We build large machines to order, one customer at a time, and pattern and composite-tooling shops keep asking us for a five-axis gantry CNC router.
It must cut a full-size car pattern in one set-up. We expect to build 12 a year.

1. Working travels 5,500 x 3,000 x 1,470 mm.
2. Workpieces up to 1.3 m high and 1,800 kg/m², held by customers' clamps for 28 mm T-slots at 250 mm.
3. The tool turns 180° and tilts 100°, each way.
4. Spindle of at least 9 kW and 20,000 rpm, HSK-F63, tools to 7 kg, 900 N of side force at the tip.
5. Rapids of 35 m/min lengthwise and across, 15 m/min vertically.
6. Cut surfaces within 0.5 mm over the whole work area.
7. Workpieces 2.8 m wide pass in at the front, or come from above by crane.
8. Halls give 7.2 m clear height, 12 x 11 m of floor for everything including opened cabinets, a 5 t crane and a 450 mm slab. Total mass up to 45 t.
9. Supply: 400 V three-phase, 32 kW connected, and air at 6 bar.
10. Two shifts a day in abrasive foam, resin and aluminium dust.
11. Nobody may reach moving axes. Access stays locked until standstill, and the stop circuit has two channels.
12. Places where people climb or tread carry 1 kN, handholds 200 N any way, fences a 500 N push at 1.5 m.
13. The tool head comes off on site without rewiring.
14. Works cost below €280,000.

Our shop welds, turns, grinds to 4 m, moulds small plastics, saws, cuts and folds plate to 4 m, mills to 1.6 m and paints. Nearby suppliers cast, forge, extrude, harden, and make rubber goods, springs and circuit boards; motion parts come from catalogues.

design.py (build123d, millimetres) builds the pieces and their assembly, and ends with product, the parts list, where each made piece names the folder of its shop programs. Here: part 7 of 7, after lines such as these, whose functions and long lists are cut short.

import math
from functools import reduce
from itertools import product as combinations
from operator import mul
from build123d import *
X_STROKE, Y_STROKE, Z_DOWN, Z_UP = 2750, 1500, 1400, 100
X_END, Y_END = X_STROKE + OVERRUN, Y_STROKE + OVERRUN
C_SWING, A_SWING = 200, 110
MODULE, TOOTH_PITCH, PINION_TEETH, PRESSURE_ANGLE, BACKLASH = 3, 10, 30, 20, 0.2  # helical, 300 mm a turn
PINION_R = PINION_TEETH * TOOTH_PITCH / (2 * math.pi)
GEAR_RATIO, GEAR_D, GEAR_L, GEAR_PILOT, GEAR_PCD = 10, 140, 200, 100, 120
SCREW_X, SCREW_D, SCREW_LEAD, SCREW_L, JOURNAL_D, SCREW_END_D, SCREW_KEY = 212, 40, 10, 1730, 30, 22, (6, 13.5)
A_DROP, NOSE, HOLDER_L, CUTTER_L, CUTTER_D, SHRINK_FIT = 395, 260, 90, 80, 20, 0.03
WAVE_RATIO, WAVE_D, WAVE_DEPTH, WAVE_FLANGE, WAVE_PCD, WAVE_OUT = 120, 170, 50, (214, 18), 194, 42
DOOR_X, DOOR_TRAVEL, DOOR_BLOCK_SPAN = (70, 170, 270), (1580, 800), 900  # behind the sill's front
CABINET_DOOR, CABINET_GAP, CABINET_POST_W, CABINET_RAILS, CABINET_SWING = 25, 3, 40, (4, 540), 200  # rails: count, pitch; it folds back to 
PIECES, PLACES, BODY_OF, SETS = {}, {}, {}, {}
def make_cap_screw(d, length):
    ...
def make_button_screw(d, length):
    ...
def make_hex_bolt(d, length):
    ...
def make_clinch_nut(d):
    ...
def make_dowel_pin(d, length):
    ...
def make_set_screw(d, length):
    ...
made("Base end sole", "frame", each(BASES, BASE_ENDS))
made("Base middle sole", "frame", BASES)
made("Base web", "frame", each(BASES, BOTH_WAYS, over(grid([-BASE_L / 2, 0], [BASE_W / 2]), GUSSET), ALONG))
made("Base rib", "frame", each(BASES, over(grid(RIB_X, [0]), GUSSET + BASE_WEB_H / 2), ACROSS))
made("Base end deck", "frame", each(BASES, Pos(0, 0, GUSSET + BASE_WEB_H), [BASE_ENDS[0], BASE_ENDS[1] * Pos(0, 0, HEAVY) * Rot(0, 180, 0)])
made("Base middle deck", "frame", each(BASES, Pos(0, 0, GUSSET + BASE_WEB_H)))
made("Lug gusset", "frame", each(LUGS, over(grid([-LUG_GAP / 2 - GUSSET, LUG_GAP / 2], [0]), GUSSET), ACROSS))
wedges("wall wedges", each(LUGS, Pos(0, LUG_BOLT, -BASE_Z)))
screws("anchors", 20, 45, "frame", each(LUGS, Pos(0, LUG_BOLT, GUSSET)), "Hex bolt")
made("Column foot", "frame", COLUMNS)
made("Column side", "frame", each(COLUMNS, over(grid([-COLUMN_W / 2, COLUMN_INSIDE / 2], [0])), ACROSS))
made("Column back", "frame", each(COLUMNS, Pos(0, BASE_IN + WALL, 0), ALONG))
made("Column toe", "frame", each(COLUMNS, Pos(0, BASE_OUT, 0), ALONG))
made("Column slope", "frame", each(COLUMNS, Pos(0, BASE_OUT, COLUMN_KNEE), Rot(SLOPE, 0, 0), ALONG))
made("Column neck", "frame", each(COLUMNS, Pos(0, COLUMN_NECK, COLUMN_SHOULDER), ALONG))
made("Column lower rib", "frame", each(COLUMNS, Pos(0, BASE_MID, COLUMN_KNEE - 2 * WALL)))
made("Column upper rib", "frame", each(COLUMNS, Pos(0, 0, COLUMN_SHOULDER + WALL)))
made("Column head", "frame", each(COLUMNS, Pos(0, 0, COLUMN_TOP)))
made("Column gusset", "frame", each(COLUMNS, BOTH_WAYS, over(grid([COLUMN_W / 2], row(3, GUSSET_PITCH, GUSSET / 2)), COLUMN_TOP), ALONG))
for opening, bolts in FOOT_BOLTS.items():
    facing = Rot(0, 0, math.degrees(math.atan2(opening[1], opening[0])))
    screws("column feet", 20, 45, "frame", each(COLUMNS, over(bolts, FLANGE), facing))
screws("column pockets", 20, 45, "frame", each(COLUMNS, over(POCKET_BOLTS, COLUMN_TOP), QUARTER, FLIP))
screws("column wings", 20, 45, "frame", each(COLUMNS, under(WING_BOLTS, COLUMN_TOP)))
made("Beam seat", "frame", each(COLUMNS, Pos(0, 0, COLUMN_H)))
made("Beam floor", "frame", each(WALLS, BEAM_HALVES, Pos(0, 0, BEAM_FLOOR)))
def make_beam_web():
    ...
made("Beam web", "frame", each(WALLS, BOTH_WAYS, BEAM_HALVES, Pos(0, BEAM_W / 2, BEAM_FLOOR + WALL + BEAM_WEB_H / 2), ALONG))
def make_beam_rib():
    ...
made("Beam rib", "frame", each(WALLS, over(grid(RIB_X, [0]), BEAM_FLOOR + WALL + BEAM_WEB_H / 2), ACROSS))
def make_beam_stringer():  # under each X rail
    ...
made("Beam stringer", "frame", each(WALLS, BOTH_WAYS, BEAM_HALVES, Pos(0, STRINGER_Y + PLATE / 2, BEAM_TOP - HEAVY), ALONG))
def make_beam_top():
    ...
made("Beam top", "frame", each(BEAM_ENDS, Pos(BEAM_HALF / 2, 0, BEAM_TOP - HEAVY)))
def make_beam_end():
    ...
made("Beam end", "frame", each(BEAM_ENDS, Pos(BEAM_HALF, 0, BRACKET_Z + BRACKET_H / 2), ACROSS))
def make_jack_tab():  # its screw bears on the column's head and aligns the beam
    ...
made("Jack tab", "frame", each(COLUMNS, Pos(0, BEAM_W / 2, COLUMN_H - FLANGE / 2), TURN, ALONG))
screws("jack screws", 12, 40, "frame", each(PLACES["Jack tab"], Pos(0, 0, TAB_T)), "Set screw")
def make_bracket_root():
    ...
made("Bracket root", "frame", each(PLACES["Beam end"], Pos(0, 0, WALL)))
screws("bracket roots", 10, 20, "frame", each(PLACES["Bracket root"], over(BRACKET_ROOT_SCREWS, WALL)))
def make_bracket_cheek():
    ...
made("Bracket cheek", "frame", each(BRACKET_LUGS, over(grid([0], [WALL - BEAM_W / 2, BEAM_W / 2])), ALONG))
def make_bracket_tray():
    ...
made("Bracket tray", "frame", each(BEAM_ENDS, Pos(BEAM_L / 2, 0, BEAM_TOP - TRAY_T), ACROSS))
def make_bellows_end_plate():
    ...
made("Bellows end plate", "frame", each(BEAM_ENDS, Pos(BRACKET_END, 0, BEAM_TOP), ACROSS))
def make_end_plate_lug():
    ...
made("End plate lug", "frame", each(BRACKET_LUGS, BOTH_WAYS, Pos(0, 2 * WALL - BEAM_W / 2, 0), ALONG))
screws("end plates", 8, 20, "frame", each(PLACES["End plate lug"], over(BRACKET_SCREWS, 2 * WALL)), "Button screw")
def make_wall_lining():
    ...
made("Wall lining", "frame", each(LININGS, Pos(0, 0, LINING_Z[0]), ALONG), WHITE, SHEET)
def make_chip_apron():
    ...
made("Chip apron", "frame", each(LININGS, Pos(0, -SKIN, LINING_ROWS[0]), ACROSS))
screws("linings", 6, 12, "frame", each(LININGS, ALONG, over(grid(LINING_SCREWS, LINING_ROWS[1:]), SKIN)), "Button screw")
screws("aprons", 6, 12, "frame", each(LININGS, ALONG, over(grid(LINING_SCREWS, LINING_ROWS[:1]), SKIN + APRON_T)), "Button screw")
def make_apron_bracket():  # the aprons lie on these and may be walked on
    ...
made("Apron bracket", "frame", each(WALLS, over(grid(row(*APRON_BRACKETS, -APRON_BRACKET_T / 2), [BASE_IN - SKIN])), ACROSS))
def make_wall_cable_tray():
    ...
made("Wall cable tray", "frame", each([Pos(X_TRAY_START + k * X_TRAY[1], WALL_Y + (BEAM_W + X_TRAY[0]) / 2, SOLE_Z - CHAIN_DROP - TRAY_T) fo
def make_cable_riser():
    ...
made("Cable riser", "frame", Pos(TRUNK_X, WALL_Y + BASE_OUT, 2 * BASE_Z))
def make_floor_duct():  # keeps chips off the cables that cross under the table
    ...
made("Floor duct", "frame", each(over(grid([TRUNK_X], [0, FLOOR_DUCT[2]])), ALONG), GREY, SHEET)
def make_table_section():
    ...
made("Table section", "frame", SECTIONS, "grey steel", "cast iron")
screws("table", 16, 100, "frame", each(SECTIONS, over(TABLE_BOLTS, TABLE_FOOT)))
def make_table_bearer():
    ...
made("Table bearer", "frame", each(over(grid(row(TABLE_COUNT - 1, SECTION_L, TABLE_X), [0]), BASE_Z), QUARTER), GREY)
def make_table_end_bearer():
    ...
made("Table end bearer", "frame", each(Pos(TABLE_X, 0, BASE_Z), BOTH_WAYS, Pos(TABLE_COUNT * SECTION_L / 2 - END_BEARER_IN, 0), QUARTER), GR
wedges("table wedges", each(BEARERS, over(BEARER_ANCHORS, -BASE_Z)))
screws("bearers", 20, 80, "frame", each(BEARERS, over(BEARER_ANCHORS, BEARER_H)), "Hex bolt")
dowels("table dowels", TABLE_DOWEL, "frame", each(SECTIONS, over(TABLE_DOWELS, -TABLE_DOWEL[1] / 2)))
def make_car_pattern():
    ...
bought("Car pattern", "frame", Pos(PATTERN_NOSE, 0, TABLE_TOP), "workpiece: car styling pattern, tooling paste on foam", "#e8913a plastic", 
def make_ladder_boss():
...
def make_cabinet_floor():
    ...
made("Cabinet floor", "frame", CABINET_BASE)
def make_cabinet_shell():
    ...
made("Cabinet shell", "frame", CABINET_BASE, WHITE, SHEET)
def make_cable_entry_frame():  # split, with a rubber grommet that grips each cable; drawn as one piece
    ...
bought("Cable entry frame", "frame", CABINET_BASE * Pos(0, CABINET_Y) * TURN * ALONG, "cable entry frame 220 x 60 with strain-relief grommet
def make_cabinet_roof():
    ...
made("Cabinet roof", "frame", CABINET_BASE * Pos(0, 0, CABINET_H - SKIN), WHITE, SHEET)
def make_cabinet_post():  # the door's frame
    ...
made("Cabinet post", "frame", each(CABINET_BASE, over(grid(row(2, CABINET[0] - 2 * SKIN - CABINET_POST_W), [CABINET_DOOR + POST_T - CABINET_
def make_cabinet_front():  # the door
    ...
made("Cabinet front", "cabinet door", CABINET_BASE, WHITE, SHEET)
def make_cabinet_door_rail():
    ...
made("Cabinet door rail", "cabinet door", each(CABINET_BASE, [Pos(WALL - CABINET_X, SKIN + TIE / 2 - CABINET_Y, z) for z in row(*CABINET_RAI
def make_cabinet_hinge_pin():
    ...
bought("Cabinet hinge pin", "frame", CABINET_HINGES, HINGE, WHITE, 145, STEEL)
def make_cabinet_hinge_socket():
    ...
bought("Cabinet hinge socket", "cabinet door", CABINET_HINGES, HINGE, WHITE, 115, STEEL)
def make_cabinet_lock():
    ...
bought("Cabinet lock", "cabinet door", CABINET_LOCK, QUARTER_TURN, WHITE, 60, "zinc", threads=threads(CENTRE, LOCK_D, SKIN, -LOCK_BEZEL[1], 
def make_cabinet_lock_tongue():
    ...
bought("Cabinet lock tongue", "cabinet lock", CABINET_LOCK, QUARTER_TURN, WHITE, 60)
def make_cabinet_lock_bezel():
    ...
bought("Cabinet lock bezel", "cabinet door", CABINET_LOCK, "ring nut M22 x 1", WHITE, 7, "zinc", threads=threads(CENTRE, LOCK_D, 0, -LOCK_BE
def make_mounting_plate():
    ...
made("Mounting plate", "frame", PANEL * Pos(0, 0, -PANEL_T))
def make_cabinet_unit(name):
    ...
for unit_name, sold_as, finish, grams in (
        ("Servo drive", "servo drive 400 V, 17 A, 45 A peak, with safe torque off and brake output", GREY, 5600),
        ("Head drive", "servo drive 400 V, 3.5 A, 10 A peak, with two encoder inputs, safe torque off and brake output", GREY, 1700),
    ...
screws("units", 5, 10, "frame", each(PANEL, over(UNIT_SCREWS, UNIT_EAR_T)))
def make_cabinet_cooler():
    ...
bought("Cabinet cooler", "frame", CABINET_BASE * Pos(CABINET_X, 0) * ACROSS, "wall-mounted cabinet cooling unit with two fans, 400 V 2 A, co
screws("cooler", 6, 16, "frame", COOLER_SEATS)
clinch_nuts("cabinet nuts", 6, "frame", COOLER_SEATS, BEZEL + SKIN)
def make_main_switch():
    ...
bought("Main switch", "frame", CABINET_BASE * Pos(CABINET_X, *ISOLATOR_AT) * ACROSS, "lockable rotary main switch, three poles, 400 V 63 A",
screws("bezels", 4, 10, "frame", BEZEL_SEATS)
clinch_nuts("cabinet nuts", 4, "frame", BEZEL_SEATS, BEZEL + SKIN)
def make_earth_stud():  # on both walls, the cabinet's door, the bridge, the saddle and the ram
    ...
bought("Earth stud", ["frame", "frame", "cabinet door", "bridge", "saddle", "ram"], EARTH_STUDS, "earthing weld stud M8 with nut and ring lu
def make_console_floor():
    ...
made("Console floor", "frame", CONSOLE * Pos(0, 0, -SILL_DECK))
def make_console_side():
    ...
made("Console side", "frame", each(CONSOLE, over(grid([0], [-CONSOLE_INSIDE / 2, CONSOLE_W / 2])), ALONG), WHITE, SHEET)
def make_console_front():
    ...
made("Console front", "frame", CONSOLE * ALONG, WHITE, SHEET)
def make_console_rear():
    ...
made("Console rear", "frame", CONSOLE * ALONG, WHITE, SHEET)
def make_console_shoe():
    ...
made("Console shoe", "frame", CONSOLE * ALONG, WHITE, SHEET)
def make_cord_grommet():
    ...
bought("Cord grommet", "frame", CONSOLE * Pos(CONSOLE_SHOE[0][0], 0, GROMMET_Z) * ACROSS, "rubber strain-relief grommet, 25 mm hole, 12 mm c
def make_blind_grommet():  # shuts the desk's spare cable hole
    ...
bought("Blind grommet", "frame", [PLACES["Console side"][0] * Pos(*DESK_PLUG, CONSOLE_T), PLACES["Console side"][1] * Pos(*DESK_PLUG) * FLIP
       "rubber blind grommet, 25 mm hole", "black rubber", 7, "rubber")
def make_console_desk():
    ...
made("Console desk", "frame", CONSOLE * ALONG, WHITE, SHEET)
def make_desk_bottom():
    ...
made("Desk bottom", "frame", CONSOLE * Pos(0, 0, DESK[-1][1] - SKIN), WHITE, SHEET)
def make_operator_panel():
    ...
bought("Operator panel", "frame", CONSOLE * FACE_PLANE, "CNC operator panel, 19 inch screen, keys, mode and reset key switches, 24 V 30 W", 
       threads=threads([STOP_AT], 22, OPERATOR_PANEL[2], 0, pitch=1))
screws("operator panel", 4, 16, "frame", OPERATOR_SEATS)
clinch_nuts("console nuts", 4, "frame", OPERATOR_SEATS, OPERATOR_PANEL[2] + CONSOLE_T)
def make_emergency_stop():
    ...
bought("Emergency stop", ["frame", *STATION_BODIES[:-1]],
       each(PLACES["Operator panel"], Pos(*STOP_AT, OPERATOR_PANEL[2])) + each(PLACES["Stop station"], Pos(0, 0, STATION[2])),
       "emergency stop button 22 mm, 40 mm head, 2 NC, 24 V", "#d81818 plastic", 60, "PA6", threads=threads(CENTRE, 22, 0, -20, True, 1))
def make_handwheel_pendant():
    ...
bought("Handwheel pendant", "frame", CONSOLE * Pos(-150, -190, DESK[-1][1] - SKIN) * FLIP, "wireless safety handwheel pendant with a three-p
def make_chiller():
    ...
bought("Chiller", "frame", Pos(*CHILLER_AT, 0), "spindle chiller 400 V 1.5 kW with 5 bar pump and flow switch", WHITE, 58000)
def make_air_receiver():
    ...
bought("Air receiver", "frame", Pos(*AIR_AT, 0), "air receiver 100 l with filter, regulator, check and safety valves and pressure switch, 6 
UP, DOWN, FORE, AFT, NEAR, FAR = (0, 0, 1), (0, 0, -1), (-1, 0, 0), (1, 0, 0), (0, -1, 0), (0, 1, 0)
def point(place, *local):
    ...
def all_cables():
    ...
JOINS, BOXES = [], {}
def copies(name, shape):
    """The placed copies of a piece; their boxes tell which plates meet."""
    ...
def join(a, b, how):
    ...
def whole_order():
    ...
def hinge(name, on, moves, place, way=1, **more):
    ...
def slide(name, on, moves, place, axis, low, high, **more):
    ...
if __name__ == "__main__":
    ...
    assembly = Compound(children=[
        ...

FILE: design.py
        *copies("Beam web", make_beam_web()),  # Beam web
        *copies("Beam rib", make_beam_rib()),  # Beam rib
        *copies("Beam stringer", make_beam_stringer()),  # Beam stringer
        *copies("Beam top", make_beam_top()),  # Beam top
        *copies("Beam end", make_beam_end()),  # Beam end
        *copies("Jack tab", make_jack_tab()),  # Jack tab
        *copies("Set screw M12x40", make_set_screw(12, 40)),  # Set screw M12x40
        *copies("Bracket root", make_bracket_root()),  # Bracket root
        *copies("Cap screw M10x20", make_cap_screw(10, 20)),  # Cap screw M10x20
        *copies("Bracket cheek", make_bracket_cheek()),  # Bracket cheek
        *copies("Bracket tray", make_bracket_tray()),  # Bracket tray
        *copies("Bellows end plate", make_bellows_end_plate()),  # Bellows end plate
        *copies("End plate lug", make_end_plate_lug()),  # End plate lug
        *copies("Button screw M8x20", make_button_screw(8, 20)),  # Button screw M8x20
        *copies("Wall lining", make_wall_lining()),  # Wall lining
        *copies("Chip apron", make_chip_apron()),  # Chip apron
        *copies("Button screw M6x12", make_button_screw(6, 12)),  # Button screw M6x12
        *copies("Apron bracket", make_apron_bracket()),  # Apron bracket
        *copies("Wall cable tray", make_wall_cable_tray()),  # Wall cable tray
        *copies("Cable riser", make_cable_riser()),  # Cable riser
        *copies("Floor duct", make_floor_duct()),  # Floor duct
        *copies("Table section", make_table_section()),  # Table section
        *copies("Cap screw M16x100", make_cap_screw(16, 100)),  # Cap screw M16x100
        *copies("Table bearer", make_table_bearer()),  # Table bearer
        *copies("Table end bearer", make_table_end_bearer()),  # Table end bearer
        *copies("Hex bolt M20x80", make_hex_bolt(20, 80)),  # Hex bolt M20x80
        *copies("Dowel pin 12x40", make_dowel_pin(12, 40)),  # Dowel pin 12x40
        *copies("Car pattern", make_car_pattern()),  # Car pattern
        *copies("Ladder boss", make_ladder_boss()),  # Ladder boss
        *copies("Ladder lug", make_ladder_lug()),  # Ladder lug
        *copies("Ladder stringer", make_ladder_stringer()),  # Ladder stringer
        *copies("Ladder leg", make_ladder_leg()),  # Ladder leg
        *copies("Ladder rung", make_ladder_rung()),  # Ladder rung
        *copies("Landing arm", make_landing_arm()),  # Landing arm
        *copies("Landing", make_landing()),  # Landing
        *copies("Ladder stay", make_ladder_stay()),  # Ladder stay
        *copies("Handrail", make_handrail()),  # Handrail
        *copies("Handrail tie", make_handrail_tie()),  # Handrail tie
        *copies("Handrail post", make_handrail_post()),  # Handrail post
        *copies("Handrail top", make_handrail_top()),  # Handrail top
        *copies("Carriage sole", make_carriage_sole()),  # Carriage sole
        *copies("Carriage rib", make_carriage_rib()),  # Carriage rib
        *copies("Carriage inner side", make_carriage_inner_side()),  # Carriage inner side
        *copies("Carriage outer side", make_carriage_outer_side()),  # Carriage outer side
        *copies("Carriage box face", make_carriage_box_face()),  # Carriage box face
        *copies("Carriage skirt", make_carriage_skirt()),  # Carriage skirt
        *copies("Carriage deck", make_carriage_deck()),  # Carriage deck
        *copies("Carriage box lid", make_carriage_box_lid()),  # Carriage box lid
        *copies("Carriage end", make_carriage_end()),  # Carriage end
        *copies("Drive hood foot", make_drive_hood_foot()),  # Drive hood foot
        *copies("Button screw M6x10", make_button_screw(6, 10)),  # Button screw M6x10
        *copies("Drive hood", make_drive_hood()),  # Drive hood
        *copies("Drive hood side", make_drive_hood_side()),  # Drive hood side
        *copies("Crossbeam front", make_crossbeam_front()),  # Crossbeam front
        *copies("Crossbeam chord", make_crossbeam_chord()),  # Crossbeam chord
        *copies("Crossbeam rib", make_crossbeam_rib()),  # Crossbeam rib
        *copies("Crossbeam back", make_crossbeam_back()),  # Crossbeam back
        *copies("Crossbeam end", make_crossbeam_end()),  # Crossbeam end
        *copies("Crossbeam foot", make_crossbeam_foot()),  # Crossbeam foot
        *copies("Bellows ledge", make_bellows_ledge()),  # Bellows ledge
        *copies("Bridge cable tray", make_bridge_cable_tray()),  # Bridge cable tray
        *copies("Oil manifold", make_oil_manifold()),  # Oil manifold
        *copies("Cap screw M6x40", make_cap_screw(6, 40)),  # Cap screw M6x40
        *copies("Walkway pad", make_walkway_pad()),  # Walkway pad
        *copies("Cap screw M12x25", make_cap_screw(12, 25)),  # Cap screw M12x25
        *copies("Walkway arm", make_walkway_arm()),  # Walkway arm
        *copies("Walkway edge", make_walkway_edge()),  # Walkway edge
        *copies("Walkway deck", make_walkway_deck()),  # Walkway deck
        *copies("Railing post", make_railing_post()),  # Railing post
        *copies("Railing top", make_railing_top()),  # Railing top
        *copies("Railing knee bar", make_railing_knee_bar()),  # Railing knee bar
        *copies("Railing end post", make_railing_end_post()),  # Railing end post
        *copies("Railing return", make_railing_return()),  # Railing return
        *copies("Railing mesh", make_railing_mesh()),  # Railing mesh
        *copies("Saddle plate", make_saddle_plate()),  # Saddle plate
        *copies("Cap screw M12x50", make_cap_screw(12, 50)),  # Cap screw M12x50
        *copies("Saddle web", make_saddle_web()),  # Saddle web
        *copies("Saddle rib", make_saddle_rib()),  # Saddle rib
        *copies("Saddle shoe", make_saddle_shoe()),  # Saddle shoe
        *copies("Cap screw M10x40", make_cap_screw(10, 40)),  # Cap screw M10x40
        *copies("Saddle shelf", make_saddle_shelf()),  # Saddle shelf
        *copies("Saddle cheek", make_saddle_cheek()),  # Saddle cheek
        *copies("Dowel pin 8x20", make_dowel_pin(8, 20)),  # Dowel pin 8x20
        *copies("Nut bracket", make_nut_bracket()),  # Nut bracket
        *copies("Nut spacer", make_nut_spacer()),  # Nut spacer
        *copies("Balancer yoke", make_balancer_yoke()),  # Balancer yoke
        *copies("Cap screw M12x40", make_cap_screw(12, 40)),  # Cap screw M12x40
        *copies("Chain bracket", make_chain_bracket()),  # Chain bracket
        *copies("Saddle cover", make_saddle_cover()),  # Saddle cover
        *copies("Saddle cover lid", make_saddle_cover_lid()),  # Saddle cover lid
        *copies("Rear hood", make_rear_hood()),  # Rear hood
        *copies("Rear hood side", make_rear_hood_side()),  # Rear hood side
        *copies("Chain duct", make_chain_duct()),  # Chain duct
        *copies("Chain duct end", make_chain_duct_end()),  # Chain duct end
        *copies("Junction box", make_junction_box()),  # Junction box
        *copies("Lubricator", make_lubricator()),  # Lubricator
        *copies("Cap screw M5x12", make_cap_screw(5, 12)),  # Cap screw M5x12
        *copies("Sensor board", make_sensor_board()),  # Sensor board
        *copies("Board standoff", make_board_standoff()),  # Board standoff
        *copies("Cap screw M3x6", make_cap_screw(3, 6)),  # Cap screw M3x6
        *copies("Ram back", make_ram_back()),  # Ram back
        *copies("Ram side", make_ram_side()),  # Ram side
        *copies("Ram front", make_ram_front()),  # Ram front
        *copies("Plug box", make_plug_box()),  # Plug box
        *copies("Ram hatch", make_ram_hatch()),  # Ram hatch
        *copies("Ram foot", make_ram_foot()),  # Ram foot
        *copies("Balancer foot", make_balancer_foot()),  # Balancer foot
        *copies("Cap screw M10x35", make_cap_screw(10, 35)),  # Cap screw M10x35
        *copies("Ram top", make_ram_top()),  # Ram top
        *copies("Motor stool leg", make_motor_stool_leg()),  # Motor stool leg
        *copies("Motor stool", make_motor_stool()),  # Motor stool
        *copies("Cap screw M10x180", make_cap_screw(10, 180)),  # Cap screw M10x180
        *copies("Ram stop", make_ram_stop()),  # Ram stop
        *copies("Cap screw M8x90", make_cap_screw(8, 90)),  # Cap screw M8x90
        *copies("Cap shell", make_cap_shell()),  # Cap shell
        *copies("Cap lid", make_cap_lid()),  # Cap lid
        *copies("Clinch nut M6", make_clinch_nut(6)),  # Clinch nut M6
        *copies("Cap face", make_cap_face()),  # Cap face
        *copies("Cap wing", make_cap_wing()),  # Cap wing
        *copies("Wing front", make_wing_front()),  # Wing front
        *copies("Wing back", make_wing_back()),  # Wing back
        *copies("Chain hood", make_chain_hood()),  # Chain hood
        *copies("Chain hood end", make_chain_hood_end()),  # Chain hood end
        *copies("X rail bed", make_x_rail_bed()),  # X rail bed
        *copies("Y rail bed", make_y_rail_bed()),  # Y rail bed
        *copies("Z rail bed", make_z_rail_bed()),  # Z rail bed
        *copies("X rail seat", make_x_rail_seat()),  # X rail seat
        *copies("Y rail seat", make_y_rail_seat()),  # Y rail seat
        *copies("X rail", make_x_rail()),  # X rail
        *copies("Y rail", make_y_rail()),  # Y rail
        *copies("Z rail", make_z_rail()),  # Z rail
        *copies("Cap screw M12x60", make_cap_screw(12, 60)),  # Cap screw M12x60
        *copies("Cap screw M8x35", make_cap_screw(8, 35)),  # Cap screw M8x35
        *copies("Guide block 45", make_guide_block_45()),  # Guide block 45
        *copies("Cap screw M12x45", make_cap_screw(12, 45)),  # Cap screw M12x45
        *copies("Guide block 35", make_guide_block_35()),  # Guide block 35
        *copies("Block spacer 45", make_block_spacer_45()),  # Block spacer 45
        *copies("Block spacer 35", make_block_spacer_35()),  # Block spacer 35
        *copies("Rack seat", make_rack_seat()),  # Rack seat
        *copies("Rack", make_rack()),  # Rack
        *copies("Mesh plate", make_mesh_plate()),  # Mesh plate
        *copies("Mesh washer", make_mesh_washer()),  # Mesh washer
        *copies("Gearbox case", make_gearbox_case()),  # Gearbox case
        *copies("Gearbox output", make_gearbox_output()),  # Gearbox output
        *copies("Gearbox input", make_gearbox_input()),  # Gearbox input
        *copies("Pinion", make_pinion()),  # Pinion
        *copies("Pinion washer", make_pinion_washer()),  # Pinion washer
        *copies("Servo case", make_servo_case()),  # Servo case
        *copies("Servo rotor", make_servo_rotor()),  # Servo rotor
        *copies("Ball screw", make_ball_screw()),  # Ball screw
        *copies("Ball nut", make_ball_nut()),  # Ball nut
        *copies("Cap screw M8x30", make_cap_screw(8, 30)),  # Cap screw M8x30
        *copies("Screw support", make_screw_support()),  # Screw support
        *copies("Cap screw M10x90", make_cap_screw(10, 90)),  # Cap screw M10x90
        *copies("Thrust housing", make_thrust_housing()),  # Thrust housing
        *copies("Thrust cap", make_thrust_cap()),  # Thrust cap
        *copies("Thrust bearing outer", make_thrust_bearing_outer()),  # Thrust bearing outer
        *copies("Thrust bearing inner", make_thrust_bearing_inner()),  # Thrust bearing inner
        *copies("Lock nut", make_lock_nut()),  # Lock nut
        *copies("Coupling", make_coupling()),  # Coupling
        *copies("Braked servo case", make_braked_servo_case()),  # Braked servo case
        *copies("Braked servo rotor", make_braked_servo_rotor()),  # Braked servo rotor
        *copies("Balancer barrel", make_balancer_barrel()),  # Balancer barrel
        *copies("Balancer rod", make_balancer_rod()),  # Balancer rod
        *copies("Rod nut", make_rod_nut()),  # Rod nut
        *copies("X stop", make_x_stop()),  # X stop
        *copies("Striker", make_striker()),  # Striker
        *copies("Y stop", make_y_stop()),  # Y stop
        *copies("Buffer", make_buffer()),  # Buffer
        *copies("Buffer nut", make_buffer_nut()),  # Buffer nut
        *copies("Ram buffer", make_ram_buffer()),  # Ram buffer
        *copies("Limit cam", make_limit_cam()),  # Limit cam
        *copies("Ram cam", make_ram_cam()),  # Ram cam
        *copies("Limit switch", make_limit_switch()),  # Limit switch
        *copies("Sensor lock nut", make_sensor_lock_nut()),  # Sensor lock nut
        *copies("Hex bolt M6x10", make_hex_bolt(6, 10)),  # Hex bolt M6x10
        *copies("Head spacer", make_head_spacer()),  # Head spacer
        *copies("Joint housing", make_joint_housing()),  # Joint housing
        *copies("Cap screw M8x50", make_cap_screw(8, 50)),  # Cap screw M8x50
        *copies("Cap screw M8x40", make_cap_screw(8, 40)),  # Cap screw M8x40
        *copies("Motor socket", make_motor_socket()),  # Motor socket
        *copies("Reducer case", make_reducer_case()),  # Reducer case
        *copies("Reducer output", make_reducer_output()),  # Reducer output
        *copies("Reducer input", make_reducer_input()),  # Reducer input
        *copies("Rotor shaft", make_rotor_shaft()),  # Rotor shaft
        *copies("Cap screw M4x30", make_cap_screw(4, 30)),  # Cap screw M4x30
        *copies("Motor stator", make_motor_stator()),  # Motor stator
        *copies("Motor rotor", make_motor_rotor()),  # Motor rotor
        *copies("End shield", make_end_shield()),  # End shield
        *copies("Cap screw M5x25", make_cap_screw(5, 25)),  # Cap screw M5x25
        *copies("Rotor bearing outer", make_rotor_bearing_outer()),  # Rotor bearing outer
        *copies("Rotor bearing inner", make_rotor_bearing_inner()),  # Rotor bearing inner
        *copies("Brake magnet", make_brake_magnet()),  # Brake magnet
        *copies("Brake disc", make_brake_disc()),  # Brake disc
        *copies("Encoder reader", make_encoder_reader()),  # Encoder reader
        *copies("Encoder ring", make_encoder_ring()),  # Encoder ring
        *copies("Set screw M4x6", make_set_screw(4, 6)),  # Set screw M4x6
        *copies("Output encoder case", make_output_encoder_case()),  # Output encoder case
        *copies("Output encoder scale", make_output_encoder_scale()),  # Output encoder scale
        *copies("Cap screw M4x65", make_cap_screw(4, 65)),  # Cap screw M4x65
        *copies("Cable sleeve", make_cable_sleeve()),  # Cable sleeve
        *copies("Neck", make_neck()),  # Neck
        *copies("Dowel pin 10x30", make_dowel_pin(10, 30)),  # Dowel pin 10x30
        *copies("Neck lid", make_neck_lid()),  # Neck lid
        *copies("Button screw M5x12", make_button_screw(5, 12)),  # Button screw M5x12
        *copies("Arm", make_arm()),  # Arm
        *copies("Arm cover", make_arm_cover()),  # Arm cover
        *copies("Cap screw M5x20", make_cap_screw(5, 20)),  # Cap screw M5x20
        *copies("Spindle adapter", make_spindle_adapter()),  # Spindle adapter
        *copies("Spindle case", make_spindle_case()),  # Spindle case
        *copies("Spindle shaft", make_spindle_shaft()),  # Spindle shaft
        *copies("Tool holder", make_tool_holder()),  # Tool holder
        *copies("Cutter", make_cutter()),  # Cutter
        *copies("Sill track", make_sill_track()),  # Sill track
        *copies("Sill rib", make_sill_rib()),  # Sill rib
        *copies("Sill step", make_sill_step()),  # Sill step
        *copies("Sill front", make_sill_front()),  # Sill front
        *copies("Sill back", make_sill_back()),  # Sill back
        *copies("Sill deck", make_sill_deck()),  # Sill deck
        *copies("Sill end", make_sill_end()),  # Sill end
        *copies("Sill sole", make_sill_sole()),  # Sill sole
        *copies("Sill foot", make_sill_foot()),  # Sill foot
        *copies("Door rail long", make_door_rail_long()),  # Door rail long
        *copies("Door rail short", make_door_rail_short()),  # Door rail short
        *copies("Door block", make_door_block()),  # Door block
        *copies("Door stop", make_door_stop()),  # Door stop
        *copies("Button screw M8x50", make_button_screw(8, 50)),  # Button screw M8x50
        *copies("Door switch", make_door_switch()),  # Door switch
        *copies("Cap screw M5x50", make_cap_screw(5, 50)),  # Cap screw M5x50
        *copies("Door tongue", make_door_tongue()),  # Door tongue
        *copies("Door dog", make_door_dog()),  # Door dog
        *copies("Dog pad", make_dog_pad()),  # Dog pad
        *copies("Door catch", make_door_catch()),  # Door catch
        *copies("Door leaf", make_door_leaf()),  # Door leaf
        *copies("Door stile", make_door_stile()),  # Door stile
        *copies("Door sole", make_door_sole()),  # Door sole

        *copies("Door top", make_door_top()),  # Door top
        *copies("Door pane", make_door_pane()),  # Door pane
        *copies("Door buffer", make_door_buffer()),  # Door buffer
        *copies("Door bumper", make_door_bumper()),  # Door bumper
        *copies("Door seal", make_door_seal()),  # Door seal
        *copies("Door astragal", make_door_astragal()),  # Door astragal
        *copies("Door jamb", make_door_jamb()),  # Door jamb
        *copies("Jamb sole", make_jamb_sole()),  # Jamb sole
        *copies("Rear guard sole", make_rear_guard_sole()),  # Rear guard sole
        *copies("Rear guard post", make_rear_guard_post()),  # Rear guard post
        *copies("Rear guard sheet", make_rear_guard_sheet()),  # Rear guard sheet
        *copies("Rear guard top", make_rear_guard_top()),  # Rear guard top
        *copies("Station pad", make_station_pad()),  # Station pad
        *copies("Stop station", make_stop_station()),  # Stop station
        *copies("Presence sensor", make_presence_sensor()),  # Presence sensor
        *copies("Cap screw M5x10", make_cap_screw(5, 10)),  # Cap screw M5x10
        *copies("Landing mat", make_landing_mat()),  # Landing mat
        *copies("Walkway mat", make_walkway_mat()),  # Walkway mat
        *copies("Cabinet floor", make_cabinet_floor()),  # Cabinet floor
        *copies("Cabinet shell", make_cabinet_shell()),  # Cabinet shell
        *copies("Cable entry frame", make_cable_entry_frame()),  # Cable entry frame
        *copies("Cabinet roof", make_cabinet_roof()),  # Cabinet roof
        *copies("Cabinet post", make_cabinet_post()),  # Cabinet post
        *copies("Cabinet front", make_cabinet_front()),  # Cabinet front
        *copies("Cabinet door rail", make_cabinet_door_rail()),  # Cabinet door rail
        *copies("Cabinet hinge pin", make_cabinet_hinge_pin()),  # Cabinet hinge pin
        *copies("Cabinet hinge socket", make_cabinet_hinge_socket()),  # Cabinet hinge socket
        *copies("Cabinet lock", make_cabinet_lock()),  # Cabinet lock
        *copies("Cabinet lock tongue", make_cabinet_lock_tongue()),  # Cabinet lock tongue
        *copies("Cabinet lock bezel", make_cabinet_lock_bezel()),  # Cabinet lock bezel
        *copies("Mounting plate", make_mounting_plate()),  # Mounting plate
        *copies("Servo drive", make_cabinet_unit("Servo drive")),  # Servo drive
        *copies("Head drive", make_cabinet_unit("Head drive")),  # Head drive
        *copies("Spindle inverter", make_cabinet_unit("Spindle inverter")),  # Spindle inverter
        *copies("CNC control", make_cabinet_unit("CNC control")),  # CNC control
        *copies("Control supply", make_cabinet_unit("Control supply")),  # Control supply
        *copies("Circuit protector", make_cabinet_unit("Circuit protector")),  # Circuit protector
        *copies("Safety relay", make_cabinet_unit("Safety relay")),  # Safety relay
        *copies("Drive breakers", make_cabinet_unit("Drive breakers")),  # Drive breakers
        *copies("Service breakers", make_cabinet_unit("Service breakers")),  # Service breakers
        *copies("Braking resistor", make_cabinet_unit("Braking resistor")),  # Braking resistor
        *copies("Earth bar", make_cabinet_unit("Earth bar")),  # Earth bar
        *copies("Contactor", make_cabinet_unit("Contactor")),  # Contactor
        *copies("Line filter", make_cabinet_unit("Line filter")),  # Line filter
        *copies("Main breaker", make_cabinet_unit("Main breaker")),  # Main breaker
        *copies("Cabinet cooler", make_cabinet_cooler()),  # Cabinet cooler
        *copies("Cap screw M6x16", make_cap_screw(6, 16)),  # Cap screw M6x16
        *copies("Main switch", make_main_switch()),  # Main switch
        *copies("Cap screw M4x10", make_cap_screw(4, 10)),  # Cap screw M4x10
        *copies("Clinch nut M4", make_clinch_nut(4)),  # Clinch nut M4
        *copies("Earth stud", make_earth_stud()),  # Earth stud
        *copies("Console floor", make_console_floor()),  # Console floor
        *copies("Console side", make_console_side()),  # Console side
        *copies("Console front", make_console_front()),  # Console front
        *copies("Console rear", make_console_rear()),  # Console rear
        *copies("Console shoe", make_console_shoe()),  # Console shoe
        *copies("Cord grommet", make_cord_grommet()),  # Cord grommet
        *copies("Blind grommet", make_blind_grommet()),  # Blind grommet
        *copies("Console desk", make_console_desk()),  # Console desk
        *copies("Desk bottom", make_desk_bottom()),  # Desk bottom
        *copies("Operator panel", make_operator_panel()),  # Operator panel
        *copies("Cap screw M4x16", make_cap_screw(4, 16)),  # Cap screw M4x16
        *copies("Emergency stop", make_emergency_stop()),  # Emergency stop
        *copies("Handwheel pendant", make_handwheel_pendant()),  # Handwheel pendant
        *copies("Chiller", make_chiller()),  # Chiller
        *copies("Air receiver", make_air_receiver()),  # Air receiver
    ])

    ORDER = whole_order()
    for first, second, how in (("Motor stator", "Joint housing", "glue"), ("Motor rotor", "Rotor shaft", "glue"), ("Dog pad", "Door dog", "glue"),
                               ("Door buffer", "Door stop", "glue"), ("Landing mat", "Landing", "glue"), ("Walkway mat", "Walkway deck", "glue"),
                               ("Rotor bearing inner", "Rotor shaft", "press"), ("Rotor bearing outer", "End shield", "glue"),
                               ("Cutter", "Tool holder", "press"), ("Tool holder", "Spindle shaft", "press"), ("Door pane", "Door leaf", "glue"),
                               ("Pinion", "Gearbox output", "press"), ("Cord grommet", "Console shoe", "press"), ("Blind grommet", "Console side", "press"),
                               ("Handwheel pendant", "Desk bottom", "magnet")):
        join(first, second, how)
    JOINS += [["Cable sleeve-1", "Neck-1", "glue"], ["Cable sleeve-2", "Spindle adapter-1", "glue"]]

    JOINS += [[copy, "Door stile-2", "glue"] for copy in SETS["Door seal"] + SETS["Door bumper"]]
    JOINS += [["Car pattern-1", f"Table section-{k}", "rests"] for k in (1, 4, 9, 12)]
    RACK_FORCE = GEAR_RATIO * 0.95 / (PINION_R / 1000)  # newtons for each N m of the motor
    SCREW_FORCE = 2 * math.pi * 0.9 / (SCREW_LEAD / 1000)
    RACK_AXES = ["x", "x", "y"]

    product = {
        "name": "Five-axis gantry CNC router",
        "yearly": 12,
        "pieces": PIECES,
        "bodies": {body: [copy for copy in BODY_OF if BODY_OF[copy] == body] for body in dict.fromkeys(BODY_OF.values())},
        "joins": JOINS,
        "joints": [
            # The slides' ranges run from buffer to buffer; the control keeps to the working travels.
            slide("x", "frame", "bridge", PLACES["Guide block 45"][0], AFT, -X_END, X_END),
            slide("y", "bridge", "saddle", PLACES["Guide block 45"][-1], FAR, -Y_END, Y_END),
            slide("z", "saddle", "ram", PLACES["Guide block 35"][0], UP, -Z_DOWN, Z_UP),
            hinge("c", "ram", "head", C_JOINT, -1, range=[-C_SWING, C_SWING]),
            hinge("a", "head", "wrist", A_JOINT, range=[-A_SWING, A_SWING]),
            hinge("spindle", "wrist", "spindle", SPINDLE),
            hinge("z screw", "ram", "z screw", SCREW_TOP),
            hinge("c rotor", "ram", "c rotor", C_JOINT, -1),
            hinge("a rotor", "head", "a rotor", A_JOINT),
            *(hinge(name, carrier, name, place) for names in (PINIONS, ROTORS) for name, carrier, place in zip(names, CARRIERS, DRIVES)),
            # Each leaf runs on a rail of its own; a front leaf's travel counts from its middle leaf, between the lugs of the catch.
            *(slide(SLIDING[k], "frame", SLIDING[k], PLACES["Door block"][2 * k], way, 0, DOOR_TRAVEL[1], holds_by="hand") for k, way in ((1, FAR), (3, NEAR))),
            *(slide(SLIDING[k], SLIDING[k + 1], SLIDING[k], PLACES["Door block"][2 * k], way, 0, DOG_RUN, holds_by="hand") for k, way in ((0, FAR), (2, NEAR))),
            hinge("cabinet door", "frame", "cabinet door", CABINET_HINGES[1], range=[0, CABINET_SWING], after={"cabinet lock": 90}, holds_by="hand"),
            hinge("cabinet lock", "cabinet door", "cabinet lock", CABINET_LOCK, holds_by="hand"),
        ],
        "stops": [{"joint": "cabinet door", "at": CABINET_SWING, "between": ["Cabinet front-1", "Cabinet cooler-1"]}],
        "couples": [
            *({"follows": pinion, "drive": axis, "ratio": sense * 360 / (PINION_TEETH * TOOTH_PITCH), "between": [f"Pinion-{k}", f"Rack-{rack}"], "unit": True}
              for k, pinion, axis, sense, rack in zip((1, 2, 3), PINIONS, RACK_AXES, (1, -1, 1), (2, 5, 7))),
            *({"follows": rotor, "drive": pinion, "ratio": GEAR_RATIO, "between": [f"Gearbox input-{k}", f"Gearbox output-{k}"], "unit": True}
              for k, rotor, pinion in zip((1, 2, 3), ROTORS, PINIONS)),
            {"follows": "z screw", "drive": "z", "ratio": 360 / SCREW_LEAD, "between": ["Ball screw-1", "Ball nut-1"], "unit": True},
            *({"follows": f"{axis} rotor", "drive": axis, "ratio": -WAVE_RATIO, "between": [f"Reducer input-{k}", f"Reducer output-{k}"], "unit": True}
              for k, axis in ((1, "c"), (2, "a"))),
        ],
        "drives": [
            *({"joint": axis, "by": [f"Servo case-{k}", f"Servo rotor-{k}"], "rated": int(28 * RACK_FORCE), "peak": int(70 * RACK_FORCE), "speed": 35000 / 60}
              for k, axis in enumerate(RACK_AXES, 1)),
            {"joint": "z", "by": ["Braked servo case-1", "Braked servo rotor-1"], "rated": int(21.5 * SCREW_FORCE), "peak": int(54 * SCREW_FORCE), "speed": 333, "brake": True},
            *({"joint": axis, "by": [f"Motor stator-{k}", f"Motor rotor-{k}"], "rated": 529, "peak": 1080, "speed": 80, "brake": True} for k, axis in ((1, "c"), (2, "a"))),
            {"joint": "spindle", "by": ["Spindle case-1", "Spindle shaft-1"], "rated": 9, "peak": 11, "speed": 144000},
        ],
        # C and A bear the 1 kN at the tool tip (470 N m with the spindle's weight) within their rated torque.
        "tools": [{"on": "Spindle case-1", "at": list(point(SPINDLE, 0, 0, NOSE + HOLDER_L + CUTTER_L)), "payload_kg": 8}],
        "slings": [*([copy, "frame", "bridge"] for copy in SETS["Way cover bellows front"] + SETS["Way cover bellows rear"] + SETS["Energy chain tube X"]),
                   *([copy, "bridge", "saddle"] for copy in SETS["Way cover bellows cross"] + SETS["Energy chain tube Y"]),
                   *([copy, "saddle", "ram"] for copy in SETS["Energy chain tube Z near"] + SETS["Energy chain tube Z far"])],
        # 400 V, 63 A: mains, main switch, main breaker, line filter and two contactors in series; then a breaker each for the four servo drives (20 A),
        # the two head drives (6 A) and the spindle inverter (32 A). The control supply (6 A), and chiller and cabinet cooler (10 A), branch off ahead of the contactors.
        # The six axis drives share a DC link with three resistors, which take 42 kW at 750 V; the inverter has the fourth.
        # The control slows X and Y as the spindle's load rises, to 10 m/min at its full load, to keep within 32 kW.
        # 24 V, 20 A: control supply to the circuit protector, with a channel each for the drives' logic and brakes (6 A), control and console (4 A),
        # safety relay with locks and radar (3 A), and, by way of the control's I/O, "bridge signals" (1 A) and "saddle signals" (2 A).
        # Earth: from the mains cable to the bar on the mounting plate, and from there by wires of their own to six studs.
        # Both X motors, Y and Z (16 A, 41 A peak): a servo drive each; one 18 mm cable carries 4 x 4 mm2, the encoder and Z's brake.
        # C and A (2.8 A, 7 A peak): a head drive each; a 10 mm cable of 4 x 1.5 mm2 for the phases, a 7 mm one for both encoders and the brake.
        # The safety relay checks both ranges on the second encoder. The head's lines twist freely from the plug box to the spindle's strain relief, 1.7 m.
        # Spindle (20 A): the inverter, by the 14 mm cable. Its sensors and release valve, the lubricator and the saddle's board use "saddle signals".
        # X limit switches: the boards in the drive hoods, by "bridge signals". Y and Z limit switches: the saddle's board.
        # Eight emergency stops (console, four in the cell, ladder, and two on the walkway by "bridge stop") and the mats on landing and walkway open the
        # safety relay, which stays open until it is reset by key. The drives brake into their resistors; then its delayed contacts take their torque off,
        # by a two-channel cable of its own, and drop both contactors, and the brakes close. The radar bars a start while somebody is in the cell.
        # The relay frees the two door locks only at standstill. With the doors open, the mode key and the pendant's enabling switch allow 2 m/min, spindle off.
        # Air, 6 bar: the balancers carry 5.4 kN of the ram's 8.4 and breathe 3 l/s into the receiver through the 18 and 14 mm hoses; "air" serves the spindle.
        "cables": all_cables(),
        "order": ORDER,
        "show": [
            {"move": {"x": -750, "y": 350, "z": -185, "a": -10, "spindle": 1080}, "seconds": 0.8},
            {"move": {"x": -2750, "y": -300, "z": -835, "a": -45, "spindle": 2880}, "seconds": 1.5},
            {"move": {"x": -2600, "y": -1300, "z": -985, "c": 60, "a": -70, "spindle": 3960}, "seconds": 1},
            {"move": {"x": -1950, "y": -1330, "z": -1135, "c": 90, "a": -75, "spindle": 4680}, "seconds": 0.7},
            {"move": {"x": 700, "y": -1330, "z": -1115, "spindle": 6480}, "seconds": 1.5},
            {"move": {"x": 600, "y": -1000, "z": -180, "c": 45, "a": -40, "spindle": 7560}, "seconds": 0.8},
            {"move": {"x": 0, "y": 0, "z": 0, "c": 0, "a": 0, "spindle": 8280}, "seconds": 0.7},
        ],
        "carries": [{"on": ["Table section-6"], "newtons": 22000}, {"on": ["Spindle case-1"], "newtons": 1000, "way": [1, 0, 0]},
                    {"on": ["Spindle case-1"], "newtons": 1000, "way": [0, 1, 0]}, {"on": ["Chip apron-2"], "newtons": 1000}],
        "stands": False,
        # Grouted or anchored to the slab, whose anchor bolts are not drawn; chiller and receiver only stand on it
        "mounted": [copy for name in ("wall wedges", "table wedges", "Floor duct", "Sill foot", "Rear guard sole", "Cabinet floor", "Console floor",
                                      "Chiller", "Air receiver") for copy in SETS[name]],
        "spec": {"grams": 35_000_000, "volts": 400, "watts": 32000},
    }
